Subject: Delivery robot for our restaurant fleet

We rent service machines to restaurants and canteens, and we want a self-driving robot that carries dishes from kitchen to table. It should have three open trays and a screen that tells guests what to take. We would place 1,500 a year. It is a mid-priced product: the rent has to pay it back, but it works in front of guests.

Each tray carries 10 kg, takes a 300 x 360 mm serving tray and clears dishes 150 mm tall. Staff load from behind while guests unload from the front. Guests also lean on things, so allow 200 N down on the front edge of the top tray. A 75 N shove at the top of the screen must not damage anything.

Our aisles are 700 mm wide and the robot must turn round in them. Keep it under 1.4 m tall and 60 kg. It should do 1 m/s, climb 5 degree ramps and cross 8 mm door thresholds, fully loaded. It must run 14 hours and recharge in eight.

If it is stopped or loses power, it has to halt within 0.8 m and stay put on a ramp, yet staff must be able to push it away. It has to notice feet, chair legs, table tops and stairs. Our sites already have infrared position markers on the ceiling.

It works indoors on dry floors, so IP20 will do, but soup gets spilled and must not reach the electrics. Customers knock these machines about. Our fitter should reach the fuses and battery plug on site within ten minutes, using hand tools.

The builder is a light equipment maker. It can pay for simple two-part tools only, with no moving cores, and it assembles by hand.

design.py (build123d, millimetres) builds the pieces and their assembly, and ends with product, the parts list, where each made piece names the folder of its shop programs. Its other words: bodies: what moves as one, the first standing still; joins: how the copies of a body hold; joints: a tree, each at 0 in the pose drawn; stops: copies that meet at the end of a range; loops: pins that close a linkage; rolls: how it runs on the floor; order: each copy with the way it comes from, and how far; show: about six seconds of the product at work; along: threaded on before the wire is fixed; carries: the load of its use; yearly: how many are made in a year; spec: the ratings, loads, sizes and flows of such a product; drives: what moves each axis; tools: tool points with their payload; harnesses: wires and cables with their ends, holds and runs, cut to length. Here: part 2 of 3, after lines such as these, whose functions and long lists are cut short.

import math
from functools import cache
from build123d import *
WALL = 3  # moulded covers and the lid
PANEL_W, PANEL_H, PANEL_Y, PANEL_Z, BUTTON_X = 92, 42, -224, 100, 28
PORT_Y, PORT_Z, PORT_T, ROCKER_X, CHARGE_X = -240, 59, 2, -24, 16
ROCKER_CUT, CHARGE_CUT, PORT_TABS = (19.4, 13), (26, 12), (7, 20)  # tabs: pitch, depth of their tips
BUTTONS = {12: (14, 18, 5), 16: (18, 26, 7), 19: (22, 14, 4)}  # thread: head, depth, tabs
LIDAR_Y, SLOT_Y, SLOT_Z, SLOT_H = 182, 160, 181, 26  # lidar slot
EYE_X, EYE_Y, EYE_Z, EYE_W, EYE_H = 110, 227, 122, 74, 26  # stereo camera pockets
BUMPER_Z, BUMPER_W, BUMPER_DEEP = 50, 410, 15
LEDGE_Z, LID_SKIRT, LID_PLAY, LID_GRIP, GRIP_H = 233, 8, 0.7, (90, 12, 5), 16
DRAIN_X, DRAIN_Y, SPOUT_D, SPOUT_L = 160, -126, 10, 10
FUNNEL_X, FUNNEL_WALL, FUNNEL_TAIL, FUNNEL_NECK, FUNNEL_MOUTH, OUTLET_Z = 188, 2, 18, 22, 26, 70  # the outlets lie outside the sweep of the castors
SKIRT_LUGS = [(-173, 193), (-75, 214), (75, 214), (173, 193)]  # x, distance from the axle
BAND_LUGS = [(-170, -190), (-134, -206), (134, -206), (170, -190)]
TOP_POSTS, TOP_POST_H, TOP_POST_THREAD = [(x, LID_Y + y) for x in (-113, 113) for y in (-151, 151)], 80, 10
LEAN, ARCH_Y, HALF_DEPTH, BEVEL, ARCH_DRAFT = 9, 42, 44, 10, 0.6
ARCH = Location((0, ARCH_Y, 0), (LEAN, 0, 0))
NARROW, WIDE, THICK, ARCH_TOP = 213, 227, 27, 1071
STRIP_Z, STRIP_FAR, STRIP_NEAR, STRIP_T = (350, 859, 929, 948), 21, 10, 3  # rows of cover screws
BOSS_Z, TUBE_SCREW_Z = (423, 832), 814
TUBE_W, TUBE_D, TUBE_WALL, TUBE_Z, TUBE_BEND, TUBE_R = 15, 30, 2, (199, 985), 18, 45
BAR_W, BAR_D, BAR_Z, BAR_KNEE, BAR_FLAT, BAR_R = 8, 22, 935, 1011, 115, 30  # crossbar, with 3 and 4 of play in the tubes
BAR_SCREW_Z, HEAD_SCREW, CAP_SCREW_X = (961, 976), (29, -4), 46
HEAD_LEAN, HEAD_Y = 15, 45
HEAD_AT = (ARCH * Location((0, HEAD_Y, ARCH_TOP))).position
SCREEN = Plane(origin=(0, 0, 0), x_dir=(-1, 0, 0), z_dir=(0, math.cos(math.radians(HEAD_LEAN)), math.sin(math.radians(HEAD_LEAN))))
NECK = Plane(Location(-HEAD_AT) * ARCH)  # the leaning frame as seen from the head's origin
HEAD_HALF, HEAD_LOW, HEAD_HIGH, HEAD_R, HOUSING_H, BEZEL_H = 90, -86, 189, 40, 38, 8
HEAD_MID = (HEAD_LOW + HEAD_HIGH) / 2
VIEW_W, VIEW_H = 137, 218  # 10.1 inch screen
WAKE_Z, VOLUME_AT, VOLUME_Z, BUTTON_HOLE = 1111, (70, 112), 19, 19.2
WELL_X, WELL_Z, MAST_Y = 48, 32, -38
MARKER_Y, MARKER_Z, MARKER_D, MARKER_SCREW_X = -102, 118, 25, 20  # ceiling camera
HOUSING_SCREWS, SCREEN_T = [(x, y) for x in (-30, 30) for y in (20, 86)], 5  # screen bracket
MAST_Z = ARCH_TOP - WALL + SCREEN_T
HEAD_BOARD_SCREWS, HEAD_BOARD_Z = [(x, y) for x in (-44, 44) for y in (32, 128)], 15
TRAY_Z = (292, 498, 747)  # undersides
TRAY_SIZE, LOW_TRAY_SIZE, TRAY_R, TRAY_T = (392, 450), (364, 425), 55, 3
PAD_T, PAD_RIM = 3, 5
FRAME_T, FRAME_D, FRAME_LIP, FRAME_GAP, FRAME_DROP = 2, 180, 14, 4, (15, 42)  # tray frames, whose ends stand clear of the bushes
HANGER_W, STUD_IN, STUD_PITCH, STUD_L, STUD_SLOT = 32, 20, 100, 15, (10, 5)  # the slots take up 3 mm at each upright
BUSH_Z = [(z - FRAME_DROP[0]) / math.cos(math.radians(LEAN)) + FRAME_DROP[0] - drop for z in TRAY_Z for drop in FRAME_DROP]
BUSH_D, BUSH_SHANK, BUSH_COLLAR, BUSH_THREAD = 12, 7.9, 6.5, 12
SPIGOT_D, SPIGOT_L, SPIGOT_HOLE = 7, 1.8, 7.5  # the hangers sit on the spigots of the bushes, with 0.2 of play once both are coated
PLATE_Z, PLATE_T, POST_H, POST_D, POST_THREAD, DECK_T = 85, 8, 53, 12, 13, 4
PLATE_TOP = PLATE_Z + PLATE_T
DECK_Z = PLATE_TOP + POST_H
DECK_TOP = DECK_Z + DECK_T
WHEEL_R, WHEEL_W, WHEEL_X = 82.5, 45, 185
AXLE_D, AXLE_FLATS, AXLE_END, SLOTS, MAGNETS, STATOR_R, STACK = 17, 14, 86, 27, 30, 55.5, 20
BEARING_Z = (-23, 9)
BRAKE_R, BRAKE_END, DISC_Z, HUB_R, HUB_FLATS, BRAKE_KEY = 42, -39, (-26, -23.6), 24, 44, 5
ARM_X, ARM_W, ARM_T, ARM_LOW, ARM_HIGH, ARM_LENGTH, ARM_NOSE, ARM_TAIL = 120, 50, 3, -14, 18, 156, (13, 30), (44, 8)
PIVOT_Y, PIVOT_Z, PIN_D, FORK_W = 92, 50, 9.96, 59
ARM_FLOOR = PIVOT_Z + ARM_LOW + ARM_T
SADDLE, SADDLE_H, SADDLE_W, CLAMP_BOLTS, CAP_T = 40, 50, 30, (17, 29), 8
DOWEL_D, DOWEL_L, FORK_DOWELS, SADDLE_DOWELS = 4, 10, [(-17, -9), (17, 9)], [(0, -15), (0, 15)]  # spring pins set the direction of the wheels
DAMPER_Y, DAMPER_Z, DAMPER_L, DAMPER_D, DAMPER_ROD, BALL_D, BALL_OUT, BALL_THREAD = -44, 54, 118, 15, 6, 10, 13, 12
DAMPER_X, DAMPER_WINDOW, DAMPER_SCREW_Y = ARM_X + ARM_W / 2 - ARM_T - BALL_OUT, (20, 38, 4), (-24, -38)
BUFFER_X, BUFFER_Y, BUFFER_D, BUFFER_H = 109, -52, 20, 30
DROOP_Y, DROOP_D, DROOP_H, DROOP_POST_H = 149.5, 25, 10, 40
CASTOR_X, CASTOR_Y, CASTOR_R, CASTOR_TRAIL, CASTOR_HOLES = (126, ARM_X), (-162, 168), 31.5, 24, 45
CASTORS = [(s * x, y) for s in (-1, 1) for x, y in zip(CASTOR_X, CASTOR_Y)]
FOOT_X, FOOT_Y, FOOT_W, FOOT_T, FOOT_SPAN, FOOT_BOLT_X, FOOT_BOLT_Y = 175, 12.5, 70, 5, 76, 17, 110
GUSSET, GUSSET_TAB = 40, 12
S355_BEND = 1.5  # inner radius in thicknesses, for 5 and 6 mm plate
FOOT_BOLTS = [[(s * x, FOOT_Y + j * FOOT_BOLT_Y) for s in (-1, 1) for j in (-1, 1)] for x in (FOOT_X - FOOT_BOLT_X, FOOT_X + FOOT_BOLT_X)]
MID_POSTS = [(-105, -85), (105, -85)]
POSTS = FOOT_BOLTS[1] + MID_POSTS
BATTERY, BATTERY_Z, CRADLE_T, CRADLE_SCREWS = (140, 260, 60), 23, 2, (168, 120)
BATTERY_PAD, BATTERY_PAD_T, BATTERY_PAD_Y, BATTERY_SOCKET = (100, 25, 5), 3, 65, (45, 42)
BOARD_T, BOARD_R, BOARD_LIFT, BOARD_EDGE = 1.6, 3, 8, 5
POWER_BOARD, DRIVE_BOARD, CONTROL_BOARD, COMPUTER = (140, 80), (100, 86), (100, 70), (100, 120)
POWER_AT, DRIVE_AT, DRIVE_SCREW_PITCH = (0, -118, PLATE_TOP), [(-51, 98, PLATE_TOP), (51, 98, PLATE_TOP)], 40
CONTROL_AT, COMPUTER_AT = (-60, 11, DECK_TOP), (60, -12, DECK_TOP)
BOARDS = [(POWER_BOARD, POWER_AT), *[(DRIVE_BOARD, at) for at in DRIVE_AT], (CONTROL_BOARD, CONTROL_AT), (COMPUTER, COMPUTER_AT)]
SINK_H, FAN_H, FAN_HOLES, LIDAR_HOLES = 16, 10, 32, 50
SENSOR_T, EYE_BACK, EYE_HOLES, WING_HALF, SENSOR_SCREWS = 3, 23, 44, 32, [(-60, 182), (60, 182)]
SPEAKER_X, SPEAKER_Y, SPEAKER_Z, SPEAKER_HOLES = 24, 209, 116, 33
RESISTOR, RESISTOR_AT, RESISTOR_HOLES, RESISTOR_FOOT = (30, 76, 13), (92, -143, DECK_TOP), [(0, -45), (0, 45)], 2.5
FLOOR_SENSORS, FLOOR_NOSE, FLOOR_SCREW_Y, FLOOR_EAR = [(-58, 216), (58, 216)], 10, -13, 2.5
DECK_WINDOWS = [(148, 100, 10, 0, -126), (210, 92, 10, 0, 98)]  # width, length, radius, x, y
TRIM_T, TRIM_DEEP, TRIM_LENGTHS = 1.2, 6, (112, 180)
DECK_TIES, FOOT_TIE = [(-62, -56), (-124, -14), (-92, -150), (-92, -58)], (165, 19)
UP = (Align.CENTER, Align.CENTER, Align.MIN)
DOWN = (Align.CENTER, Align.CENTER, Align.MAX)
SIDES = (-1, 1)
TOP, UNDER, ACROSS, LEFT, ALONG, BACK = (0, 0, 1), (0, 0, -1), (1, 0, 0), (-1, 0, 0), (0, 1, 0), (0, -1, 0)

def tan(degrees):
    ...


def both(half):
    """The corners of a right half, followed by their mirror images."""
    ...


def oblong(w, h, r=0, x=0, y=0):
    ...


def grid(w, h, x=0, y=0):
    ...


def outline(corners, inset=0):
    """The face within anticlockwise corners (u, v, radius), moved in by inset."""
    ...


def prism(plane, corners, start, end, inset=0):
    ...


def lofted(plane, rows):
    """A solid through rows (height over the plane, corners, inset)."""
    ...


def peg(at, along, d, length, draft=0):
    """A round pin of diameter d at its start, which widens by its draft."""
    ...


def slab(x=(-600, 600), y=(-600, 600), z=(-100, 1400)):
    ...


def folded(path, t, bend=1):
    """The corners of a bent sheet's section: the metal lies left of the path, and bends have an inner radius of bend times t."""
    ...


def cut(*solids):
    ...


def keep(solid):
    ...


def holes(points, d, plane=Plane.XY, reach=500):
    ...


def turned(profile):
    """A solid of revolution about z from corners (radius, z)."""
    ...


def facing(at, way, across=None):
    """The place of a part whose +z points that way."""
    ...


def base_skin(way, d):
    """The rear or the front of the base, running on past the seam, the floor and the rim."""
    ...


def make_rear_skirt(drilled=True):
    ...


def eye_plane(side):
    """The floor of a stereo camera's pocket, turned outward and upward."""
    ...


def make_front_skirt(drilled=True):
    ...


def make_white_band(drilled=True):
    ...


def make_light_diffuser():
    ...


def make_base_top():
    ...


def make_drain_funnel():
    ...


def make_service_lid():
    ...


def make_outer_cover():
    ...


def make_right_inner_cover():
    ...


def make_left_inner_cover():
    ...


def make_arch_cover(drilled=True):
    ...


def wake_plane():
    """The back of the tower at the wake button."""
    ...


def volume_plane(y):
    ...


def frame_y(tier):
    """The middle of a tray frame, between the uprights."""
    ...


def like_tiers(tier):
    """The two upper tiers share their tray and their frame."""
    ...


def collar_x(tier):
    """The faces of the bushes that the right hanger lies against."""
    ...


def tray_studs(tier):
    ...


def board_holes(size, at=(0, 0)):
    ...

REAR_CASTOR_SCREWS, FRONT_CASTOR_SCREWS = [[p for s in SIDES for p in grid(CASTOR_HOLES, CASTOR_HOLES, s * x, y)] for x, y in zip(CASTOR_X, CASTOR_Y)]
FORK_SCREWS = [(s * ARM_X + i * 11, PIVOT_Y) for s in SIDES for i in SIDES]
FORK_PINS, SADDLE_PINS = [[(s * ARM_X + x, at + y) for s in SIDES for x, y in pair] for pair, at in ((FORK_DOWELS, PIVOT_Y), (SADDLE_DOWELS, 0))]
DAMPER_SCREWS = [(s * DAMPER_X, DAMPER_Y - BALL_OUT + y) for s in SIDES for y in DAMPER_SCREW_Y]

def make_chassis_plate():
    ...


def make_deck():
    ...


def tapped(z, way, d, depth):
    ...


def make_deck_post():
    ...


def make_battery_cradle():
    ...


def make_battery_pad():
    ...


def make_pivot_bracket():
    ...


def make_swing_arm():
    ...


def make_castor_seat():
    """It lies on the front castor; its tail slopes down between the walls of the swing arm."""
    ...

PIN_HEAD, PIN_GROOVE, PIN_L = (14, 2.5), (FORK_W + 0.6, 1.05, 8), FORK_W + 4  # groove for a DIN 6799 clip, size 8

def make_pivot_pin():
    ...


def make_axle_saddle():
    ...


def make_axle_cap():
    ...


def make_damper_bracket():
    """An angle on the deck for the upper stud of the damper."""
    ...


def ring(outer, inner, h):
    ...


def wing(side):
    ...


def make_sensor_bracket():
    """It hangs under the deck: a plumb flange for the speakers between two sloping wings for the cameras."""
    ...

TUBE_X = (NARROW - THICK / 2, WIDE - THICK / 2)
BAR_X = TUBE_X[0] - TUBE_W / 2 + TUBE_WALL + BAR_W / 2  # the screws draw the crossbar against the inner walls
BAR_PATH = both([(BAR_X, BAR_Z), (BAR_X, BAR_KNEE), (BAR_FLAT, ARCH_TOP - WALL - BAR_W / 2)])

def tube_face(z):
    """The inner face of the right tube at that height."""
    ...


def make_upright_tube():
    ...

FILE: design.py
def make_upright_foot():
    """A bridge over the wheel whose top is square to the leaning tube; it serves on either side."""
    end, top = FOOT_BOLT_Y + 12, Plane(Pos(0, -FOOT_Y, -DECK_TOP) * ARCH).offset(TUBE_Z[0])
    under = top.offset(-FOOT_T).origin
    rear, front = [(s * FOOT_SPAN, under.Z + (s * FOOT_SPAN - under.Y) * tan(LEAN)) for s in SIDES]
    with BuildPart() as foot:
        add(prism(Plane.YZ, folded([(-end, 0), (-FOOT_SPAN, 0), rear, front, (FOOT_SPAN, 0), (end, 0)], FOOT_T, S355_BEND), -FOOT_W / 2, FOOT_W / 2))
        cut(*[prism(top, oblong(FOOT_T + 0.3, GUSSET_TAB + 0.3, 0, *at), -FOOT_T - 1, 1) for at in grid(2 * (TUBE_X[0] - FOOT_X), TUBE_D + GUSSET)])
        holes(grid(2 * FOOT_BOLT_X, 2 * FOOT_BOLT_Y), 6.6)
        holes(grid(2 * (FOOT_X - FOOT_TIE[0]), 12, 0, FOOT_TIE[1]), 5.5, top, 8)  # cable tie
    return foot.part


def make_upright_gusset():
    """One stands before and one behind each tube; their tabs in the foot place it for welding."""
    near, far, deep = (GUSSET - GUSSET_TAB) / 2, (GUSSET + GUSSET_TAB) / 2, 1 - FOOT_T
    with BuildPart() as gusset:
        extrude(outline([(0, 4), (4, 0), (near, 0), (near, deep), (far, deep), (far, 0), (GUSSET, 0), (GUSSET, 3), (3, GUSSET), (0, GUSSET)]), FOOT_T)
    return gusset.part


def make_tray_bush():
    with BuildPart() as bush:
        Cylinder(BUSH_D / 2, BUSH_COLLAR, align=UP)
        Cylinder(BUSH_SHANK / 2, BUSH_COLLAR + TUBE_W, align=UP)
        chamfer(bush.edges().filter_by(GeomType.CIRCLE).sort_by(Axis.Z)[::3], 0.5)
        Cylinder(SPIGOT_D / 2, SPIGOT_L, align=DOWN)
        tapped(-SPIGOT_L, 1, 5, BUSH_THREAD)
    return bush.part


def make_cover_strip():
    with BuildPart() as strip:
        extrude(outline(oblong(2 * STRIP_FAR + 10, 10, 2)), STRIP_T)
        holes([(s * x, 0) for x in (STRIP_NEAR, STRIP_FAR) for s in SIDES], 3)
    return strip.part


def make_crossbar():
    with BuildPart() as bar:
        with BuildLine(Plane.XZ):
            FilletPolyline(*BAR_PATH, radius=BAR_R)
        with BuildSketch(Plane((BAR_X, 0, BAR_Z))):
            RectangleRounded(BAR_W, BAR_D, 1)
        sweep()
        holes([(0, z) for z in BAR_SCREW_Z], 5, Plane.YZ)
        holes([(s * HEAD_SCREW[0], HEAD_SCREW[1]) for s in SIDES], 5, Plane.XY.offset(ARCH_TOP))
        holes([(s * CAP_SCREW_X, 5) for s in SIDES], 4, Plane.XY.offset(ARCH_TOP))
    return bar.part


def make_right_tray_hanger():
    """An angle that is screwed to its upright alone, on two spigots that carry weight and tilt. The tray's studs drop into its slots."""
    end, low, pitch, lean = FRAME_D / 2 - 6, -FRAME_DROP[1] - 9, FRAME_DROP[1] - FRAME_DROP[0], math.radians(LEAN)
    with BuildPart() as hanger:
        add(prism(Plane.XZ, folded([(0, low), (0, -FRAME_T), (-HANGER_W, -FRAME_T)], FRAME_T), -end, end))
        keep(prism(Plane.YZ, [(-14, low, 6), (24, low, 6), (end, -FRAME_LIP), (end, 1), (-end, 1), (-end, -FRAME_LIP)], -300, 300))
        fillet(hanger.edges().filter_by(Axis.Z).group_by(Axis.X)[0], 4)
        holes([(run * math.sin(lean), -FRAME_DROP[0] - run * math.cos(lean)) for run in (0, pitch)], SPIGOT_HOLE, Plane.YZ)
        with BuildSketch():
            with Locations([(-STUD_IN, y - frame_y(tier)) for tier in range(len(TRAY_Z)) for x, y in tray_studs(tier) if x > 0]):
                SlotOverall(*STUD_SLOT)
        extrude(amount=-2 * FRAME_T, mode=Mode.SUBTRACT)
    return hanger.part


def make_left_tray_hanger():
    right = make_right_tray_hanger()
    with BuildPart() as hanger:
        mirror(right, Plane.YZ)
    return hanger.part


def tray_frame(tier):
    """A shallow open channel that stiffens the tray and lies on both hangers."""
    half, end = collar_x(tier) - FRAME_GAP, FRAME_D / 2
    with BuildPart() as frame:
        add(prism(Plane.YZ, folded([(end, -FRAME_LIP), (end, 0), (-end, 0), (-end, -FRAME_LIP)], FRAME_T), -half, half))
        fillet(frame.edges().filter_by(Axis.Y).group_by(Axis.Z)[0], 4)
        cut(*[prism(Plane.XY, oblong(124, 120, 12, s * 72), -5, 1) for s in SIDES])
        holes([(x, y - frame_y(k)) for k in like_tiers(tier) for x, y in tray_studs(tier)], 4.5)
    return frame.part


def make_tray_frame():
    return tray_frame(1)


def make_bottom_tray_frame():
    return tray_frame(0)


def side_view(plane, *point):
    p = plane.from_local_coords(point)
    return p.Y, p.Z


def make_screen_bracket():
    knee = side_view(SCREEN, 0, -WALL / math.cos(math.radians(HEAD_LEAN - LEAN)), 0)
    with BuildPart() as bracket:
        add(prism(Plane.YZ, folded([side_view(NECK, 0, -14, ARCH_TOP - WALL), knee, side_view(SCREEN, 0, 96, 0)], SCREEN_T, S355_BEND), -38, 38))
        cut(prism(SCREEN, oblong(40, 100, 5, 0, 26), -10, 1), prism(NECK, oblong(40, 60, 5, 0, 41), ARCH_TOP - 10, ARCH_TOP + 5))  # head cables
        holes(HOUSING_SCREWS, 4, SCREEN, 8)
        holes([(s * HEAD_SCREW[0], HEAD_SCREW[1]) for s in SIDES], 5.5, NECK.offset(ARCH_TOP), 5)
    return bracket.part


def make_camera_bracket():
    heel, face = side_view(NECK, 0, -14, MAST_Z), MAST_Y + SENSOR_T
    knee = (face, heel[1] + (face - heel[0]) * tan(LEAN))
    shape = both([(37, -30), (37, WELL_Z - 14), (WELL_X + 6, WELL_Z - 7, 3), (WELL_X + 6, WELL_Z + 7, 3), (32, WELL_Z + 20), (25, MARKER_Z - 14), (25, MARKER_Z + 10)])
    with BuildPart() as bracket:
        add(prism(Plane.YZ, folded([heel, knee, (face, MARKER_Z), (MARKER_Y - 16, MARKER_Z)], SENSOR_T), -60, 60))
        keep(prism(Plane.XZ, shape, 0, 150))
        cut(prism(Plane.XZ, oblong(38, 82, 6, 0, 53), -face - 1, -MAST_Y + 1))
        holes([(s * WELL_X, WELL_Z) for s in SIDES], 3, Plane.XZ)
        holes([(s * HEAD_SCREW[0], HEAD_SCREW[1]) for s in SIDES], 5.5, NECK.offset(MAST_Z), 5)
        holes([(s * MARKER_SCREW_X, MARKER_Y) for s in SIDES], 3, Plane.XY.offset(MARKER_Z), 5)
        holes([(0, MARKER_Y + 8)], 18, Plane.XY.offset(MARKER_Z), 5)
    return bracket.part


# ---- Circuit boards
def board(size):
    with BuildPart() as blank:
        extrude(outline(oblong(*size, BOARD_R)), BOARD_T)
        holes(board_holes(size), 3.2)
    return blank.part


def make_power_board():
    return board(POWER_BOARD)


def make_drive_board():
    return board(DRIVE_BOARD)


def make_control_board():
    return board(CONTROL_BOARD)


# ---- Bought hub motor, about the middle of the wheel with +z outward
def brake_key():
    return prism(Plane.XY, oblong(BRAKE_KEY, BRAKE_KEY, 0, AXLE_D / 2), BRAKE_END, BRAKE_END + 10)


def make_motor_axle():
    r, clamp, flat = AXLE_D / 2, ARM_X - WHEEL_X, SADDLE_W / 2 + 0.3
    with BuildPart() as axle:
        add(turned([(4, -AXLE_END), (r - 0.5, -AXLE_END), (r, 0.5 - AXLE_END), (r, BEARING_Z[0] + 10), (11, BEARING_Z[0] + 10), (11, BEARING_Z[1]), (r, BEARING_Z[1]), (r, BEARING_Z[1] + 10), (0, BEARING_Z[1] + 10), (0, -5), (4, -5)]))
        cut(*[slab(y=sorted((s * AXLE_FLATS / 2, s * 20)), z=(clamp - flat, clamp + flat)) for s in SIDES])  # saddle and cap lie between the shoulders of the flats
        add(brake_key())
    return axle.part


def make_motor_stator():
    with BuildPart() as stator:
        with BuildSketch():
            Circle(STATOR_R)
            with PolarLocations(0, SLOTS, 180 / SLOTS):
                Polygon((40, -2.2), (53.5, -3.8), (54, -1), (57, -1), (57, 1), (54, 1), (53.5, 3.8), (40, 2.2), align=None, mode=Mode.SUBTRACT)
            Circle(34, mode=Mode.SUBTRACT)
        extrude(amount=STACK / 2, both=True)
        add(turned([(11, -4), (35, -4), (35, 0), (15, 0), (15, 6), (11, 6)]))
    return stator.part


def make_motor_winding():
    with BuildPart() as coil:
        add(prism(Plane.YZ, oblong(9, STACK + 8), 41.5, 52.5))
        cut(prism(Plane.YZ, oblong(5.1, STACK), 40, 54))
    with BuildPart() as winding:
        add([Rot(0, 0, k * 360 / SLOTS) * coil.part for k in range(SLOTS)] + [turned(oblong(3, 2, 0, 45, -STACK / 2 - 4))])
    return winding.part


def make_motor_magnets():
    with BuildPart() as magnets:
        with BuildSketch():
            Circle(62)
            Circle(59, mode=Mode.SUBTRACT)
            with PolarLocations(STATOR_R + 2.6, MAGNETS):
                Rectangle(4, 10.5)
        extrude(amount=STACK / 2 + 1, both=True)
    return magnets.part


def make_motor_shell():
    with BuildPart() as shell:
        add(turned([(0, 20), (15, 20), (15, 19), (17.5, 19), (17.5, 9), (22, 9), (24, 18), (62, 18), (62, -18), (69, -18), (69, 21), (60, 22.5), (0, 22.5)]))
    return shell.part


def make_motor_cover():
    with BuildPart() as cover:
        add(turned([(9, DISC_Z[0]), (HUB_R, DISC_Z[0]), (HUB_R, -21), (69, -21), (69, -18), (62, -18), (62, -16), (58, -16), (58, -18), (22, -18), (22, -13), (17.5, -13), (17.5, -23), (15, -23), (15, -23.6), (9, -23.6)]))
        with Locations((0, 0, -21)), PolarLocations(65.5, 6):
            Cylinder(2.8, 1.5, align=DOWN)
        cut(*[slab(y=sorted((s * HUB_FLATS / 2, s * 30)), z=(DISC_Z[0], -21.5)) & peg((0, 0, 0), UNDER, 60, 30) for s in SIDES])  # the flats drive the brake disc
    return cover.part


def make_motor_brake_body():
    near, far = DISC_Z[0] - 0.1, DISC_Z[1] + 0.1
    with BuildPart() as body:
        add(turned([(AXLE_D / 2, BRAKE_END), (BRAKE_R, BRAKE_END, 1), (BRAKE_R, near - 2.5), (BRAKE_R - 0.5, near - 2.5), (BRAKE_R - 0.5, near),
                    (HUB_R + 2, near), (HUB_R + 2, BRAKE_END + 10), (AXLE_D / 2, BRAKE_END + 10)]))
        with Locations((0, 0, near)), PolarLocations(BRAKE_R - 3, 3):
            Cylinder(2, far - near, align=UP)
        add(turned([(HUB_R + 2, far), (BRAKE_R, far), (BRAKE_R, far + 2), (HUB_R + 2, far + 2)]))
        cut(brake_key())
    return body.part


def make_motor_brake_disc():
    with BuildPart() as disc:
        with BuildSketch(mode=Mode.PRIVATE) as hub:
            Circle(HUB_R)
            Rectangle(2 * HUB_R + 2, HUB_FLATS, mode=Mode.INTERSECT)
        with BuildSketch(Plane.XY.offset(DISC_Z[0])):
            Circle(BRAKE_R - 6)
            add(hub.sketch, mode=Mode.SUBTRACT)
        extrude(amount=DISC_Z[1] - DISC_Z[0])
    return disc.part


def make_tyre():
    with BuildPart() as tyre:
        add(turned([(69, -WHEEL_W / 2), (WHEEL_R, -WHEEL_W / 2, 9), (WHEEL_R, WHEEL_W / 2, 9), (69, WHEEL_W / 2)]))
        cut(*[turned(oblong(4, 2, 0, WHEEL_R, z)) for z in (-7, 7)])
    return tyre.part


# ---- Bought castor, hanging from z = 0
CASTOR_AXLE = (0, -CASTOR_TRAIL, CASTOR_R - PLATE_Z)


def make_castor_plate():
    with BuildPart() as plate:
        extrude(outline(oblong(60, 60, 6)), -2.5)
        holes(grid(CASTOR_HOLES, CASTOR_HOLES), 6.5)
        add(turned([(0, -16), (7, -16), (7, -13.7), (4.5, -13.7), (4.5, -6.4), (20, -6.4), (17, -2), (0, -2)]))  # race and king pin
    return plate.part


def make_castor_fork():
    _, y, z = CASTOR_AXLE
    with BuildPart() as fork:
        add(prism(Plane.XZ, folded([(16, -70), (16, -11), (-16, -11), (-16, -70)], 2.5), -50, 50))
        keep(prism(Plane.YZ, [(y - 12, z - 10, 8), (y + 8, z - 10, 8), (21, -18), (21, -5), (-20, -5)], -20, 20))
        add(turned([(0, -11), (22, -11), (20, -6.5), (0, -6.5)]))
        holes([(0, 0)], 9.2, Plane.XY, 15)
        add(peg((-17, y, z), (1, 0, 0), 8, 34))
    return fork.part


def make_castor_wheel():
    half = [(4.1, 13.3), (9, 13.3), (10, 5), (22, 5), (23, 11), (CASTOR_R, 11, 4)]
    with BuildPart() as wheel:
        add(Plane.YZ * turned([(p[0], -p[1], *p[2:]) for p in half] + half[::-1]))
    return wheel.part


# ---- Bought damper, each part about the middle of its ball, with the stud along +x
def ball_socket(way):
    add([peg((-7, 0, 0), ACROSS, DAMPER_D, 10), peg((0, 0, 0), way, BALL_D, 16)])
    cut(peg((3, 0, 0), ACROSS, DAMPER_D - 2, 5), Solid.make_sphere(BALL_D / 2 + 0.03, Plane.YZ))


def make_damper_tube():
    with BuildPart() as tube:
        add(peg((0, 0, -16), UNDER, DAMPER_D, 62))
        cut(peg((0, 0, -20), UNDER, DAMPER_ROD + 0.06, 60))
        ball_socket(UNDER)
    return tube.part


def make_damper_rod():
    with BuildPart() as rod:
        add(peg((0, 0, 16), TOP, DAMPER_ROD, 52))
        ball_socket(TOP)
    return rod.part


def make_damper_stud():
    with BuildPart() as stud:
        Sphere(BALL_D / 2, rotation=(0, 90, 0))
        add([peg((0, 0, 0), ACROSS, 5.5, BALL_OUT), peg((BALL_OUT, 0, 0), ACROSS, 6, BALL_THREAD)])
        with BuildSketch(Plane.YZ.offset(BALL_OUT)):
            RegularPolygon(5, 6, major_radius=False)
        extrude(amount=-4)
    return stud.part


# ---- Bought electrical units
PLUGS = {"JST PH": (2, 1.8, 4.5, 4.5), "JST XH": (2.5, 2.3, 5.7, 5)}  # pitch, end walls, width, depth


def sockets(table):
    """Keyed wire-to-board sockets: name -> kind, mouth, way out, row."""
    for kind, at, out, row in table.values():
        pitch, ends, w, deep = PLUGS[kind[:6]]
        plane, mouth = Plane(at, row, out), oblong(pitch * int(kind[6:]) + ends + 0.2, w + 0.2)
        add(prism(plane, mouth, -7, 0, -0.8))
        cut(prism(plane, mouth, -deep, 1))


COMPUTER_SOCKETS = {name: (kind, (x, y, BOARD_T + 7), TOP, row) for name, kind, x, y, row in [
    ("left eye", "JST PH 5", -28, 54, ACROSS), ("lidar", "JST PH 5", -8, 54, ACROSS), ("right eye", "JST PH 5", 20, 54, ACROSS), ("control", "JST PH 5", -44, 25, ALONG),
    ("power", "JST XH 2", -15, -54, ACROSS), ("head", "JST PH 5", 22, -54, ACROSS), ("fan", "JST PH 2", 0, 38, ACROSS)]}
HEAD_SOCKETS = {"power": ("JST XH 2", (9, 38, HEAD_BOARD_Z - 7), UNDER, ACROSS), "link": ("JST PH 5", (-9, 38, HEAD_BOARD_Z - 7), UNDER, ACROSS),
                "wake": ("JST PH 2", (10, 56, HEAD_BOARD_Z - 7), UNDER, ACROSS), "camera": ("JST PH 5", (-4, 66, HEAD_BOARD_Z - 7), UNDER, ACROSS),
                "volume": ("JST PH 4", (-30, sum(VOLUME_AT) / 2, HEAD_BOARD_Z + 4.7), (-1, 0, 0), ALONG)}
EYE_SOCKET = {"usb": ("JST PH 5", (0, 0, -4), UNDER, ACROSS)}
LIDAR_SOCKET = {"usb": ("JST PH 5", (0, -32, 8), (0, -1, 0), ACROSS)}
MARKER_SOCKET = {"usb": ("JST PH 5", (0, 8, -4), UNDER, ACROSS)}


def make_battery():
    with BuildPart() as battery:
        Box(*BATTERY, align=UP)
        fillet(battery.edges(), 4)
        cut(prism(Plane.XZ, oblong(15.7, 8.4, 0, *BATTERY_SOCKET), BATTERY[1] / 2 - 8, BATTERY[1]))  # XT60 socket
        add([peg((BATTERY_SOCKET[0] + s * 3.6, 1 - BATTERY[1] / 2, BATTERY_SOCKET[1]), ALONG, 4.3, 8) for s in SIDES])
    return battery.part


def make_computer():
    with BuildPart() as computer:
        add(board(COMPUTER))
        with Locations((0, -10, BOARD_T)):
            Box(60, 50, SINK_H, align=UP)
        cut(*[slab((x - 1.5, x + 1.5), z=(BOARD_T + 4, 40)) for x in (-26, -21, -10, -5, 0, 5, 10, 21, 26)])
        holes(grid(FAN_HOLES, FAN_HOLES, 0, -10), 3, Plane.XY.offset(BOARD_T + SINK_H), 9)
        sockets(COMPUTER_SOCKETS)
    return computer.part


def make_brake_resistor():
    with BuildPart() as resistor:
        Box(*RESISTOR, align=UP)
        chamfer(resistor.edges().filter_by(Axis.Y).group_by(Axis.Z)[-1], 2)
        extrude(outline(oblong(RESISTOR[0], 2 * RESISTOR_HOLES[1][1] + 10, 2)), RESISTOR_FOOT)
        holes(RESISTOR_HOLES, 4.5)
    return resistor.part


def make_fan():
    with BuildPart() as fan:
        extrude(outline(oblong(40, 40, 3)), FAN_H)
        holes([(0, 0)], 38)
        holes(grid(FAN_HOLES, FAN_HOLES), 3.5)
        Cylinder(10, FAN_H - 1, align=UP)
        Box(39, 3, 1.5, align=UP)
        Box(3, 39, 1.5, align=UP)
        with Locations((0, 0, 5.5)), PolarLocations(13, 7):
            Box(9, 8, 0.8, rotation=(35, 0, 0))
    return fan.part


def make_lidar():
    with BuildPart() as lidar:
        extrude(outline(oblong(60, 60, 5)), 3)
        add(turned([(0, 0), (27, 0), (27, 22), (25, 23), (23, 41, 3), (0, 41)]))
        holes(grid(LIDAR_HOLES, LIDAR_HOLES), 3.4)
        sockets(LIDAR_SOCKET)
    return lidar.part


def make_stereo_camera():
    with BuildPart() as camera:
        extrude(outline(oblong(62, 20, 5)), 19)
        holes([(-20, 0), (0, 0), (20, 0)], 9, Plane.XY.offset(19), 1.5)
        holes([(s * EYE_HOLES / 2, 0) for s in SIDES], 3, Plane.XY, 6)
        sockets(EYE_SOCKET)
    return camera.part


def make_floor_sensor():  # its nose looks down through the chassis plate
    with BuildPart() as sensor:
        extrude(outline(oblong(14, 16, 2)), 11)
        extrude(outline(oblong(9, 14, 3, 0, FLOOR_SCREW_Y + 2)), FLOOR_EAR)
        add(turned([(0, -6), (3.5, -6), (3.5, -7), (FLOOR_NOSE / 2 - 0.5, -7), (FLOOR_NOSE / 2, -6.5), (FLOOR_NOSE / 2, 0), (0, 0)]))
        holes([(0, FLOOR_SCREW_Y)], 3.4)
    return sensor.part


def make_camera_window():
    with BuildPart() as window:
        extrude(outline(oblong(EYE_W - 1, EYE_H - 1, 5)), 2)
    return window.part


def make_marker_window():
    with BuildPart() as window:
        Cylinder(19, 1, align=UP)
    return window.part


def make_marker_camera():
    with BuildPart() as camera:
        extrude(outline(oblong(2 * MARKER_SCREW_X + 8, 14, 3)), 2)
        extrude(outline(oblong(30, 30, 3)), 20)
        Cylinder(6, 27, align=UP)
        with PolarLocations(9, 8):  # infrared emitters
            Cylinder(2.5, 25, align=UP)
        holes([(s * MARKER_SCREW_X, 0) for s in SIDES], 3.4)
        sockets(MARKER_SOCKET)
    return camera.part


def make_light_bar():
    with BuildPart() as bar:
        Box(216, 4, 9, align=UP)
        with Locations((0, -2, 4.5)), GridLocations(17, 0, 13, 1):
            Box(5, 2, 5)
    return bar.part


def make_bumper():
    with BuildPart() as bumper:
        add(base_skin(1, -BUMPER_DEEP))
        keep(prism(Plane.XZ, oblong(BUMPER_W, 16, 6, 0, BUMPER_Z), -300, -150))
        cut(base_skin(1, -0.05))
    return bumper.part


def make_head_computer():
    with BuildPart() as computer:
        add(prism(Plane.XY, oblong(100, 108, 3, 0, 80), HEAD_BOARD_Z, HEAD_BOARD_Z + BOARD_T))
        add(prism(Plane.XY, oblong(44, 40, 1, 10, 92), HEAD_BOARD_Z, HEAD_BOARD_Z + 6))  # screening can
        add(prism(Plane.XY, oblong(20, 6, 0, 0, 29), HEAD_BOARD_Z, HEAD_BOARD_Z + 4))  # flat cable socket
        holes(HEAD_BOARD_SCREWS, 3.2)
        sockets(HEAD_SOCKETS)
    return computer.part


def make_touch_screen():
    face = HOUSING_H + BEZEL_H - WALL
    with BuildPart() as screen:
        add(prism(Plane.XY, oblong(148, 229, 4, 0, HEAD_MID), face - 5, face))
        add(prism(Plane.XY, oblong(VIEW_W, VIEW_H, 2, 0, HEAD_MID), face, face + WALL - 0.3, 0.3))
        add(prism(Plane.XY, oblong(20, 6, 0, 0, -33), face - 8, face - 5))  # flat cable socket
    return screen.part


def push_button(d):
    head, deep, tabs = BUTTONS[d]
    with BuildPart() as button:
        add(turned([(0, -deep), (d / 2 - 1.5, -deep), (d / 2 - 1.5, -10), (d / 2, -10), (d / 2, 0), (head / 2, 0), (head / 2, 1), (head / 2 - 1, 2), (0.4 * d, 2), (0.4 * d, 0.5), (0.36 * d, 0.5), (0.36 * d, 2.2), (0, 2.2)]))
        with Locations((-2.5, 0, -deep), (2.5, 0, -deep)):
            Box(0.5, 2.8, tabs, align=DOWN)
    return button.part


def make_stop_button_body():
    with BuildPart() as body:
        add(turned([(0, -10), (8, -10), (8, 0), (10, 0), (10, 5, 1), (6.7, 5), (6.7, 0), (0, 0)]))
        with Locations((0, 0, -10)):
            Cylinder(7.4, 16, align=DOWN)
        with Locations((0, 0, -26)), GridLocations(8, 6, 2, 2):
            Box(2.8, 0.5, 4, align=DOWN)
    return body.part


def make_stop_button_head():
    with BuildPart() as head:
        add(turned([(0, 4), (6.6, 4), (6.6, 16), (12, 16, 1), (12, 27, 4), (0, 28)]))  # pressed, it still stands 2 mm out of the skirt
    return head.part


def snap_in(cut_out, face):
    """The body of a snap-in panel part with its two barbs and two tabs."""
    w, h = cut_out
    add(prism(Plane.XY, oblong(*face, 1.5), 0, 2))
    add(prism(Plane.XY, oblong(w - 0.3, h - 0.3), -12.5, 0))
    add(prism(Plane.XZ, both([(w / 2 - 0.3, -9), (w / 2 + 0.6, -PORT_T - 0.1)]), -2.5, 2.5))
    add([prism(Plane.XY, oblong(0.8, 4.8, 0, s * PORT_TABS[0] / 2), -PORT_TABS[1], -12) for s in SIDES])


def make_power_switch():
    with BuildPart() as switch:
        snap_in(ROCKER_CUT, (21, 15))
        add(prism(Plane.XZ, [(8, 1), (8, 6), (0, 3.4), (-8, 3), (-8, 1)], -5.5, 5.5))
    return switch.part


def make_charge_socket():
    with BuildPart() as socket:
        snap_in(CHARGE_CUT, (32, 15))
        add(lofted(Plane.XY, [(2, oblong(29, 12, 3), 0), (4, oblong(29, 12, 3), 1)]))  # dust cap
    return socket.part


# ---- Standard parts
def screw(d, length, head, high, dome=True, point=0.1):
    rim = [(head / 2, 0.2 * high), (0.42 * head, 0.6 * high), (0.26 * head, high)] if dome else [(head / 2, 0.9 * high), (0.45 * head, high)]
    with BuildPart() as part:
        add(turned([(0, -length), (d * max(0.5 - point, 0.1), -length), (d / 2, d * point - length), (d / 2, 0), (head / 2, 0), *rim, (0, high)]))
        with BuildSketch(Plane.XY.offset(high)):
            RegularPolygon(0.36 * d, 6)
        extrude(amount=-0.6 * high, mode=Mode.SUBTRACT)
    return part.part


@cache
def button_screw(d, length):  # ISO 7380
    return screw(d, length, {3: 5.7, 4: 7.6, 5: 9.5, 6: 10.5}[d], 0.55 * d)


@cache
def flange_screw(d, length):  # ISO 7380-2
    with BuildPart() as part:
        add(button_screw(d, length))
        Cylinder({4: 9.4, 5: 11.8}[d] / 2, 0.2 * d, align=UP)
    return part.part


@cache
def tapping_screw(d, length):
    return screw(d, length, 1.9 * d, 0.83 * d, point=0.8)


def nut(d, flats, high):
    with BuildPart() as part:
        with BuildSketch():
            RegularPolygon(flats / 2, 6, major_radius=False)
            Circle(d / 2, mode=Mode.SUBTRACT)
        extrude(amount=high)
    return part.part


def standoff(d, flats, high, deep):
    with BuildPart() as part:
        with BuildSketch():
            RegularPolygon(flats / 2, 6, major_radius=False)
        extrude(amount=high)
        Cylinder(d / 2, 2 * d, align=DOWN)
        cut(peg((0, 0, high), UNDER, d, deep))
    return part.part


def lock_nut(d, flats, metal, high):  # ISO 7040
    with BuildPart() as part:
        add(nut(d, flats, metal))
        add(turned([(d / 2, metal), (0.47 * flats, metal), (0.4 * flats, high), (d / 2, high)]))
    return part.part


def edge_trim(length):
    """A rubber channel that opens toward +y, about the lower edge of the deck."""
    with BuildPart() as trim:
        add(prism(Plane.YZ, oblong(TRIM_DEEP, DECK_T + 2 * TRIM_T, 1, TRIM_DEEP / 2 - TRIM_T, DECK_T / 2), -length / 2, length / 2))
        cut(slab(y=(0, TRIM_DEEP), z=(0, DECK_T)))
    return trim.part


def make_clinch_nut():
    with BuildPart() as part:
        add(turned([(3, -0.9), (4.35, -0.9), (4.35, 0), (5.5, 0), (5.5, 4), (3, 4)]))
    return part.part


def make_tray_stud():
    with BuildPart() as stud:
        Cylinder(2, STUD_L, align=UP)
    return stud.part


def make_tray_nut():
    with BuildPart() as part:
        add(lock_nut(4, 7, 4.2, 6))
        add(ring(10, 4, 1))
    return part.part


def make_spring_pin():  # ISO 8752, as fitted
    r = DOWEL_D / 2
    with BuildPart() as pin:
        add(turned([(r - 0.8, 0), (r - 0.3, 0), (r, 0.7), (r, DOWEL_L - 0.7), (r - 0.3, DOWEL_L), (r - 0.8, DOWEL_L)]))
        cut(slab((0, DOWEL_D), (-0.15, 0.15)))
    return pin.part


def make_pivot_bush():
    with BuildPart() as bush:
        add(turned([(5, -6), (5.7, -6), (6, -5.2), (6, 0), (9, 0), (9, 1), (5, 1)]))
    return bush.part


def make_pivot_clip():
    with BuildPart() as clip:
        add(ring(16, PIN_GROOVE[2], 1))
        cut(prism(Plane.XY, [(0, -3), (9, -4.5), (9, 4.5), (0, 3)], -1, 2))
    return clip.part


def rubber_buffer(d, high):
    with BuildPart() as stop:
        Cylinder(d / 2, high, align=DOWN)
        Cylinder(3, 8, align=UP)
    return stop.part


def dish(profile):
    with BuildPart() as part:
        add(turned(profile))
    return part.part


def make_steamer():
    return dish([(0, 0), (106, 0), (106, 52), (109, 52), (109, 88, 2), (101, 88), (100, 82), (50, 89), (0, 91), (0, 88), (50, 86), (101, 78), (101, 4), (0, 4)])


def make_basket():
    return dish([(0, 0), (95, 0), (95, 35), (89, 35), (89, 4), (0, 4)])


def make_dinner_plate():
    return dish([(0, 0), (75, 0), (100, 12), (120, 12, 1), (120, 15, 1), (99, 15), (74, 3), (0, 3)])


def make_plate_cover():
    with BuildPart() as cover:
        add(dish([(106, 0), (113, 0), (113, 2), (108, 4), (98, 66, 16), (12, 68), (12, 66), (96, 64, 14)]))
        add([turned(oblong(3, 2.5, 0, r, 67.3)) for r in (35, 52, 69)])  # stacking rings
    return cover.part


def make_ramekin():
    with BuildPart() as ramekin:
        add(dish([(0, 0), (33, 0, 3), (35, 30), (37, 31), (37, 35, 1), (33, 35), (30, 4, 3), (0, 4)]))
        with Locations((0, 0, 17)), PolarLocations(34.2, 36):  # ribs
            Box(2, 3, 24, rotation=(0, 4, 0))
    return ramekin.part


def make_bowl():
    return dish([(0, 0), (34, 0, 6), (52, 44), (49, 44), (32, 4, 5), (0, 4)])


# ---- Catalogue units
HEXAGON_STANDOFF_MALE_M = 3  # both threads, major diameter
HEXAGON_STANDOFF_MALE_PITCH = 0.5  # thread pitch
HEXAGON_STANDOFF_MALE_L = 8  # length of the hexagon, the height that it gives
HEXAGON_STANDOFF_MALE_STUD = 6  # stud length
HEXAGON_STANDOFF_MALE_AF = 5.5  # width across flats
HEXAGON_STANDOFF_MALE_DEPTH = 6  # female thread depth


def make_hexagon_standoff_male_standoff():
    up, down = (Align.CENTER, Align.CENTER, Align.MIN), (Align.CENTER, Align.CENTER, Align.MAX)
    with BuildPart() as standoff:
        Cylinder(0.59 * HEXAGON_STANDOFF_MALE_AF, HEXAGON_STANDOFF_MALE_L, align=up)
        chamfer(standoff.edges().filter_by(GeomType.CIRCLE), 0.08 * HEXAGON_STANDOFF_MALE_AF)  # turned ends, which cut the hexagon's corners
        with BuildSketch():
            RegularPolygon(HEXAGON_STANDOFF_MALE_AF / 2, 6, major_radius=False, rotation=30)
        extrude(amount=HEXAGON_STANDOFF_MALE_L, mode=Mode.INTERSECT)
        with Locations((0, 0, HEXAGON_STANDOFF_MALE_L)):
            Cylinder(HEXAGON_STANDOFF_MALE_M / 2, HEXAGON_STANDOFF_MALE_DEPTH, align=down, mode=Mode.SUBTRACT)  # female thread, at its major diameter
        Cylinder(HEXAGON_STANDOFF_MALE_M / 2 - 0.65 * HEXAGON_STANDOFF_MALE_PITCH, 1.5 * HEXAGON_STANDOFF_MALE_PITCH, align=down)  # undercut
        with Locations((0, 0, -1.5 * HEXAGON_STANDOFF_MALE_PITCH)):
            Cylinder(HEXAGON_STANDOFF_MALE_M / 2, HEXAGON_STANDOFF_MALE_STUD - 1.5 * HEXAGON_STANDOFF_MALE_PITCH, align=down)  # stud
        chamfer(standoff.edges().group_by(Axis.Z)[0], 0.6 * HEXAGON_STANDOFF_MALE_PITCH)
    return standoff.part


SPEAKER_FRAME_W = 40  # frame's width, both ways
SPEAKER_FRAME_DEEP = 18  # depth behind the flange
SPEAKER_FRAME_CUT = 37  # cut-out
SPEAKER_FRAME_PITCH = 33  # between the screw holes, both ways

SPEAKER_FRAME_HOLE = 3.2  # screw hole
SPEAKER_FRAME_TRAY = 8  # basket depth
SPEAKER_FRAME_MAG = 30  # magnet diameter
SPEAKER_FRAME_MAG_T = 6  # magnet thickness
SPEAKER_FRAME_MAG_ID = 14  # magnet's hole
SPEAKER_FRAME_PLATE = 2  # thickness of each steel plate at the magnet


def make_speaker_frame_frame():
    a, b = SPEAKER_FRAME_CUT / 2 - 1.5, min(SPEAKER_FRAME_MAG / 2 + 3, SPEAKER_FRAME_CUT / 2 - 2)
    with BuildPart() as frame:
        with BuildSketch(Plane.XZ):  # 0.8 mm sheet, pressed to a bowl
            with BuildLine():
                Polyline((0, -SPEAKER_FRAME_TRAY), (b, -SPEAKER_FRAME_TRAY), (a + 0.9, 0), (a + 0.9, 0.8), (a, 0.8), (b - 0.9, -SPEAKER_FRAME_TRAY + 0.8), (0, -SPEAKER_FRAME_TRAY + 0.8), close=True)
            make_face()
        revolve(axis=Axis.Z)
        with PolarLocations((a + b) / 2, 4):
            with Locations((0, 0, -SPEAKER_FRAME_TRAY * 0.48)):
                Box(12, SPEAKER_FRAME_CUT * 0.42, SPEAKER_FRAME_TRAY * 0.5, mode=Mode.SUBTRACT)  # windows behind the cone
        with BuildSketch():
            with BuildSketch(mode=Mode.PRIVATE) as rounds:
                Circle(SPEAKER_FRAME_W / 2)
                with GridLocations(SPEAKER_FRAME_PITCH, SPEAKER_FRAME_PITCH, 2, 2):
                    Circle(SPEAKER_FRAME_HOLE)
            make_hull(rounds.sketch.edges())
            Circle(a, mode=Mode.SUBTRACT)
            with GridLocations(SPEAKER_FRAME_PITCH, SPEAKER_FRAME_PITCH, 2, 2):
                Circle(SPEAKER_FRAME_HOLE / 2, mode=Mode.SUBTRACT)
        extrude(amount=0.8)
        with Locations((0, 0, -SPEAKER_FRAME_TRAY), (0, 0, -SPEAKER_FRAME_TRAY - SPEAKER_FRAME_PLATE - SPEAKER_FRAME_MAG_T)):
            Cylinder(SPEAKER_FRAME_MAG / 2 - 1, SPEAKER_FRAME_PLATE, align=(Align.CENTER, Align.CENTER, Align.MAX))
        with Locations((0, 0, -SPEAKER_FRAME_TRAY)):
            Cylinder(SPEAKER_FRAME_MAG_ID / 2 - 2, SPEAKER_FRAME_DEEP - SPEAKER_FRAME_TRAY, align=(Align.CENTER, Align.CENTER, Align.MAX))  # the pole
    return frame.part


def make_speaker_frame_magnet():
    with BuildPart() as magnet:
        with Locations((0, 0, -SPEAKER_FRAME_TRAY - SPEAKER_FRAME_PLATE)):
            Cylinder(SPEAKER_FRAME_MAG / 2, SPEAKER_FRAME_MAG_T, align=(Align.CENTER, Align.CENTER, Align.MAX))
            Cylinder(SPEAKER_FRAME_MAG_ID / 2, SPEAKER_FRAME_MAG_T, align=(Align.CENTER, Align.CENTER, Align.MAX), mode=Mode.SUBTRACT)
        chamfer(magnet.edges().filter_by(GeomType.CIRCLE), 0.5)
    return magnet.part


def make_speaker_frame_cone():
    a, c, low, roll = SPEAKER_FRAME_CUT / 2 - 1.5, SPEAKER_FRAME_MAG_ID / 2 - 1.4, -SPEAKER_FRAME_TRAY + 2.5, 0.08 * SPEAKER_FRAME_W
    with BuildPart() as cone:
        with BuildSketch(Plane.XZ):  # edge, half-round roll, cone and dust cap: one curve drawn twice, 0.4 mm apart
            with BuildLine():
                for z in (0.8, 1.2):
                    Line((a + 1.5, z), (a - 0.5, z))
                    ThreePointArc((a - 0.5, z), (a - 0.5 - roll / 2, z + 0.35 * roll), (a - 0.5 - roll, z))
                    Line((a - 0.5 - roll, z), (c, low + z))
                    ThreePointArc((c, low + z), (c / 2, low + z + 0.26 * c), (0, low + z + 0.35 * c))
                Line((a + 1.5, 0.8), (a + 1.5, 1.2))
                Line((0, low + 0.35 * c + 0.8), (0, low + 0.35 * c + 1.2))
            make_face()
        revolve(axis=Axis.Z)
        with BuildSketch(Plane.XY.offset(0.8)):  # the card ring that holds the edge down
            Circle(SPEAKER_FRAME_W / 2 - 0.5)
            Circle(a + 0.5, mode=Mode.SUBTRACT)
            with GridLocations(SPEAKER_FRAME_PITCH, SPEAKER_FRAME_PITCH, 2, 2):
                Circle(SPEAKER_FRAME_HOLE, mode=Mode.SUBTRACT)
        extrude(amount=1.2)
    return cone.part


def make_speaker_frame_terminals():
    inner = SPEAKER_FRAME_MAG / 2 - 0.9
    long = min(SPEAKER_FRAME_CUT / 2 - 0.8, SPEAKER_FRAME_MAG / 2 + 8) - inner  # so that the tags pass the cut-out
    with BuildPart() as terminals:
        with Locations((0, -inner, -SPEAKER_FRAME_TRAY)):
            Box(10, 2.8, 1, align=(Align.CENTER, Align.MAX, Align.MAX))  # fibre board under the bowl's floor
        with Locations((-3, -inner, -SPEAKER_FRAME_TRAY - 1), (3, -inner, -SPEAKER_FRAME_TRAY - 1)):
            Box(2.4, long, 0.5, align=(Align.CENTER, Align.MAX, Align.MAX))
    return terminals.part


# ---- Places
HEAD = Location(HEAD_AT)
FACE = HEAD * SCREEN.location
OVER = Rot(180, 0, 0)
TURNS = [Rot(0, 0, 180), Rot(0, 0, 0)]  # left, right
MOTORS = [facing((s * WHEEL_X, 0, WHEEL_R), (s, 0, 0), ALONG) for s in SIDES]
PIVOTS = [facing((s * ARM_X, PIVOT_Y, PIVOT_Z), (s, 0, 0), BACK) for s in SIDES]
CLAMPS = [p for s in SIDES for p in grid(*CLAMP_BOLTS, s * ARM_X)]
CAP_Z = WHEEL_R + AXLE_FLATS / 2
DAMPER_FEET = [Pos(s * DAMPER_X, DAMPER_Y, DAMPER_Z) * turn for s, turn in zip(SIDES, TURNS)]
DAMPER_HEADS = [Pos(s * DAMPER_X, DAMPER_Y, DAMPER_Z + DAMPER_L) * Rot(0, 0, -90) for s in SIDES]
HANGERS = [[Pos(s * collar_x(tier), frame_y(tier), z) for tier, z in enumerate(TRAY_Z)] for s in SIDES]
STANDOFFS = [(x, y, at[2]) for size, at in BOARDS for x, y in board_holes(size, at)]
LIFT = Pos(0, 0, BOARD_LIFT)
FAN = Pos(COMPUTER_AT) * LIFT * Pos(0, -10, BOARD_T + SINK_H)
LIDAR = Pos(0, LIDAR_Y, DECK_TOP)
LIGHT_BAR = Pos(0, -216, DECK_TOP)
EYES = [wing(s).location for s in SIDES]
SPEAKERS = [facing((s * SPEAKER_X, SPEAKER_Y, SPEAKER_Z), ALONG, ACROSS) for s in SIDES]
RELEASE, STOP, START = [facing((x, PANEL_Y, PANEL_Z), (0, -1, 0), ACROSS) for x in (-BUTTON_X, 0, BUTTON_X)]
ROCKER, CHARGE = [facing((x, PORT_Y, PORT_Z), (0, -1, 0), ACROSS) for x in (ROCKER_X, CHARGE_X)]
BEHIND = Pos(0, 0, -WALL) * OVER
WAKE = HEAD * wake_plane().location
VOLUMES = [FACE * volume_plane(y).location for y in VOLUME_AT]
MARKER = HEAD * Pos(0, MARKER_Y, MARKER_Z)
STUDS = [(x, y, z) for tier, z in enumerate(TRAY_Z) for x, y in tray_studs(tier)]
PAD_Z = [z + TRAY_T + PAD_T for z in TRAY_Z]
BASKET = Pos(-18, 0, PAD_Z[2])
GUSSETS = [ARCH * Pos(s * TUBE_X[0], 0, TUBE_Z[0]) * turn * Pos(-FOOT_T / 2, TUBE_D / 2) * Plane.YZ.location for s in SIDES for turn in TURNS]


def inward(x, y, z):
    """A place on each upright, facing the trays."""
    return [ARCH * turn * facing((x, y, z), (-1, 0, 0), ALONG) for turn in TURNS]


def window_edge(k, way):
    """The rear (way -1) or the front edge of a window in the deck."""
    _, length, _, x, y = DECK_WINDOWS[k]
    return Pos(x, y + way * length / 2, DECK_Z) * TURNS[way > 0]


def by_side(places):
    """Left and right pairs sorted into all the left ones, then all the right ones."""
    return [pair[k] for k in (0, 1) for pair in places]


def each(places, piece):
    return [place * piece for place in places]


def level(points, z, turn=Rot(0, 0, 0)):
    return [Pos(x, y, z) * turn for x, y in points]


def at_arms(y, z, turn=Rot(0, 0, 0)):
    return level([(s * ARM_X, y) for s in SIDES], z, turn)


if __name__ == "__main__":
    assembly = Compound(children=[
        Pos(0, 0, PLATE_Z) * make_chassis_plate(),  # Chassis plate-1
        *each(level(CASTORS, PLATE_Z), make_castor_plate()),  # Castor plate
        *each(level(CASTORS, PLATE_Z, TURNS[0]), make_castor_fork()),  # Castor fork
        *each(level(CASTORS, PLATE_Z, TURNS[0] * Pos(CASTOR_AXLE)), make_castor_wheel()),  # Castor wheel
        *each(level(REAR_CASTOR_SCREWS + FRONT_CASTOR_SCREWS, PLATE_Z - 2.5, OVER), button_screw(6, 10)),  # Castor screw
        *each(at_arms(PIVOT_Y, PIVOT_Z), make_pivot_bracket()),  # Pivot bracket
        *each(level(FORK_SCREWS, PLATE_Z - ARM_T, OVER), button_screw(6, 10)),  # Pivot bracket screw
        *each(level(FORK_PINS, PLATE_Z - ARM_T) + level(SADDLE_PINS, ARM_FLOOR - ARM_T), make_spring_pin()),  # Locating pin
        *each([Pos(s * BUFFER_X, BUFFER_Y, PLATE_Z) for s in SIDES], rubber_buffer(BUFFER_D, BUFFER_H)),  # Bump stop
        *each(at_arms(PIVOT_Y, PIVOT_Z), make_swing_arm()),  # Swing arm
        *each(at_arms(CASTOR_Y[1], PLATE_Z), make_castor_seat()),  # Castor seat
        *each([p * turn * Pos(0, 0, ARM_W / 2) for p in PIVOTS for turn in (Rot(0, 0, 0), OVER)], make_pivot_bush()),  # Pivot bush
        *each([p * Pos(0, 0, -FORK_W / 2) for p in PIVOTS], make_pivot_pin()),  # Pivot pin
        *each([p * Pos(0, 0, PIN_GROOVE[0] - FORK_W / 2) for p in PIVOTS], make_pivot_clip()),  # Pivot clip
        *each(at_arms(0, ARM_FLOOR), make_axle_saddle()),  # Axle saddle
        *each(at_arms(0, CAP_Z), make_axle_cap()),  # Axle cap
        *each(level(CLAMPS, CAP_Z + CAP_T), screw(6, 70, 10, 6, dome=False)),  # Axle bolt
        *each(level(CLAMPS, PIVOT_Z + ARM_LOW, OVER), lock_nut(6, 10, 5.2, 7)),  # Axle nut
        *each(MOTORS, make_motor_axle()),  # Motor axle
        *each(MOTORS, make_motor_stator()),  # Motor stator
        *each(MOTORS, make_motor_winding()),  # Motor winding
        *each([m * Pos(0, 0, -4) * OVER for m in MOTORS], ring(64, 30, 5)),  # Motor Hall and encoder reader
        *each([m * Pos(0, 0, -13) for m in MOTORS], ring(44, 36, 3)),  # Motor encoder ring
        *each([m * Pos(0, 0, z) for m in MOTORS for z in BEARING_Z], ring(22.8, AXLE_D, 10)),  # Motor bearing inner ring
        *each([m * Pos(0, 0, z) for m in MOTORS for z in BEARING_Z], ring(35, 23, 10)),  # Motor bearing outer ring
        *each(MOTORS, make_motor_magnets()),  # Motor magnet ring
        *each(MOTORS, make_motor_shell()),  # Motor rotor shell
        *each(MOTORS, make_motor_cover()),  # Motor cover
        *each(MOTORS, make_motor_brake_body()),  # Motor brake body
        *each(MOTORS, make_motor_brake_disc()),  # Motor brake disc
        *each(MOTORS, make_tyre()),  # Tyre
        Pos(0, 0, BATTERY_Z) * make_battery(),  # Battery-1
        *each([Pos(0, s * BATTERY_PAD_Y, BATTERY_Z + BATTERY[2]) for s in SIDES], make_battery_pad()),  # Battery pad
        Pos(0, 0, 0) * make_battery_cradle(),  # Battery cradle-1
        *each(level(grid(*CRADLE_SCREWS), PLATE_Z - CRADLE_T, OVER), button_screw(6, 10)),  # Cradle screw
        *each(level(POSTS, PLATE_TOP), make_deck_post()),  # Deck post
        *each(level(POSTS, PLATE_Z, OVER), button_screw(6, 16)),  # Post screw
        Pos(0, 0, DECK_Z) * make_deck(),  # Deck-1
        *each(level(FOOT_BOLTS[0], DECK_Z, OVER), make_clinch_nut()),  # Clinch nut
        window_edge(0, 1) * edge_trim(TRIM_LENGTHS[0]),  # Short edge trim-1
        *each([window_edge(1, way) for way in SIDES], edge_trim(TRIM_LENGTHS[1])),  # Long edge trim
        *each(level(MID_POSTS, DECK_TOP), button_screw(6, 12)),  # Deck screw
        *each(DAMPER_HEADS, make_damper_tube()),  # Damper tube
        *each(DAMPER_FEET, make_damper_rod()),  # Damper rod
        *each(DAMPER_FEET + DAMPER_HEADS, make_damper_stud()),  # Damper stud
        *each([p * facing((BALL_OUT + t, 0, 0), ACROSS) for ends, t in ((DAMPER_FEET, ARM_T), (DAMPER_HEADS, DECK_T)) for p in ends], lock_nut(6, 10, 5.2, 7)),  # Damper nut
        *each([Pos(s * DAMPER_X, DAMPER_Y - BALL_OUT, DECK_TOP) for s in SIDES], make_damper_bracket()),  # Damper bracket
        *each(level(DAMPER_SCREWS, DECK_TOP + DECK_T), button_screw(4, 10)),  # Damper bracket screw
        *each(at_arms(DROOP_Y, DECK_Z, OVER), standoff(6, 10, DROOP_POST_H, POST_THREAD)),  # Droop standoff
        *each(at_arms(DROOP_Y, DECK_Z - DROOP_POST_H), rubber_buffer(DROOP_D, DROOP_H)),  # Droop stop
        *each([Pos(s * FUNNEL_X, DRAIN_Y) * turn for s, turn in zip(SIDES, TURNS)], make_drain_funnel()),  # Drain funnel
        *each(level(FLOOR_SENSORS, PLATE_TOP), make_floor_sensor()),  # Floor sensor
        *each(level(FLOOR_SENSORS, PLATE_TOP + FLOOR_EAR, Pos(0, FLOOR_SCREW_Y)), button_screw(3, 8)),  # Floor sensor screw
        *each([Pos(p) for p in STANDOFFS], make_hexagon_standoff_male_standoff()),  # Board standoff
        *each([Pos(p) * LIFT * Pos(0, 0, BOARD_T) for p in STANDOFFS], button_screw(3, 6)),  # Board screw
        Pos(POWER_AT) * LIFT * make_power_board(),  # Power board-1
        *each([Pos(p) * LIFT for p in DRIVE_AT], make_drive_board()),  # Drive board
        Pos(CONTROL_AT) * LIFT * make_control_board(),  # Control board-1
        Pos(COMPUTER_AT) * LIFT * make_computer(),  # Computer-1
        FAN * make_fan(),  # Fan-1
        *each([FAN * p for p in level(grid(FAN_HOLES, FAN_HOLES), FAN_H)], button_screw(3, 16)),  # Fan screw
        LIDAR * make_lidar(),  # Lidar-1
        *each([LIDAR * p for p in level(grid(LIDAR_HOLES, LIDAR_HOLES), 3)], button_screw(3, 6)),  # Lidar screw
        LIGHT_BAR * make_light_bar(),  # Light bar-1
        Pos(RESISTOR_AT) * make_brake_resistor(),  # Brake resistor-1
        *each([Pos(RESISTOR_AT) * p for p in level(RESISTOR_HOLES, RESISTOR_FOOT)], button_screw(4, 8)),  # Resistor screw
        Pos(0, 0, 0) * make_sensor_bracket(),  # Sensor bracket-1
        *each(level(SENSOR_SCREWS, DECK_Z - SENSOR_T, OVER), button_screw(4, 8)),  # Sensor bracket screw
        *each(EYES, make_stereo_camera()),  # Stereo camera
        *each([e * Pos(s * EYE_HOLES / 2, 0, -SENSOR_T) * OVER for e in EYES for s in SIDES], button_screw(3, 8)),  # Stereo camera screw
        *each(SPEAKERS, make_speaker_frame_frame()),  # Speaker frame
        *each(SPEAKERS, make_speaker_frame_magnet()),  # Speaker magnet
        *each(SPEAKERS, make_speaker_frame_cone()),  # Speaker cone
        *each(SPEAKERS, make_speaker_frame_terminals()),  # Speaker terminals
        *each([s * p for s in SPEAKERS for p in level(grid(SPEAKER_HOLES, SPEAKER_HOLES), 0.8)], button_screw(3, 4)),  # Speaker screw
        *each([Pos(s * FOOT_X, FOOT_Y, DECK_TOP) for s in SIDES], make_upright_foot()),  # Upright foot
        *each(GUSSETS, make_upright_gusset()),  # Upright gusset
        *each(level(FOOT_BOLTS[0] + FOOT_BOLTS[1], DECK_TOP + FOOT_T), button_screw(6, 16)),  # Foot screw
        *each([ARCH * turn for turn in TURNS], make_upright_tube()),  # Upright tube
        *each(by_side([inward(tube_face(z) - BUSH_COLLAR, 0, z) for z in BUSH_Z]), OVER * make_tray_bush()),  # Tray bush
        *each(by_side([inward(tube_face(z), 0, z) for z in STRIP_Z]), make_cover_strip()),  # Cover strip
        ARCH * make_crossbar(),  # Crossbar-1
        *each(by_side([inward(tube_face(z), 0, z) for z in BAR_SCREW_Z]), button_screw(5, 10)),  # Crossbar screw
        Pos(0, 0, 0) * make_rear_skirt(),  # Rear skirt-1
        Pos(0, 0, 0) * make_front_skirt(),  # Front skirt-1
        *each(level([(x, s * y) for s in SIDES for x, y in SKIRT_LUGS], PLATE_Z - WALL, OVER), flange_screw(4, 8)),  # Skirt screw
        STOP * make_stop_button_body(),  # Stop button body-1
        STOP * make_stop_button_head(),  # Stop button head-1
        STOP * BEHIND * nut(16, 18, 3),  # Stop button nut-1
        START * push_button(16),  # Start button-1
        START * BEHIND * nut(16, 18, 3),  # Start button nut-1
        RELEASE * push_button(12),  # Release button-1
        RELEASE * BEHIND * nut(12, 14, 3),  # Release button nut-1
        ROCKER * make_power_switch(),  # Power switch-1
        CHARGE * make_charge_socket(),  # Charge socket-1
        *each([eye_plane(s).location for s in SIDES], make_camera_window()),  # Camera window
        Pos(0, 0, 0) * make_bumper(),  # Bumper-1
        Pos(0, 0, 0) * make_white_band(),  # White band-1
        Pos(0, 0, 0) * make_light_diffuser(),  # Light diffuser-1
        *each(level(BAND_LUGS, DECK_TOP + WALL), flange_screw(4, 8)),  # Band screw
        *each(level(TOP_POSTS, DECK_TOP), standoff(4, 7, TOP_POST_H, TOP_POST_THREAD)),  # Top standoff
        Pos(0, 0, 0) * make_base_top(),  # Base top-1
        Pos(0, 0, LEDGE_Z) * make_service_lid(),  # Service lid-1
        *each(level(TOP_POSTS, LEDGE_Z + WALL), ring(9, 4.3, 0.8)),  # Lid washer
        *each(level(TOP_POSTS, LEDGE_Z + WALL + 0.8), button_screw(4, 16)),  # Lid screw
        ARCH * make_left_inner_cover(),  # Left inner cover-1
        ARCH * make_right_inner_cover(),  # Right inner cover-1
        *each([ARCH * turn for turn in TURNS], make_outer_cover()),  # Outer cover
        *each(by_side([inward(NARROW - THICK, s * STRIP_FAR, STRIP_Z[0]) for s in SIDES]), button_screw(3, 8)),  # Leg screw
        *each(by_side([inward(WIDE - THICK, s * STRIP_FAR, z) for s in SIDES for z in BOSS_Z]), tapping_screw(2.9, 9.5)),  # Cover screw
        *each(inward(WIDE - THICK, 0, TUBE_SCREW_Z), button_screw(3, 10)),  # Tube screw
        *each([ARCH * turn for turn in TURNS], make_arch_cover()),  # Arch cover
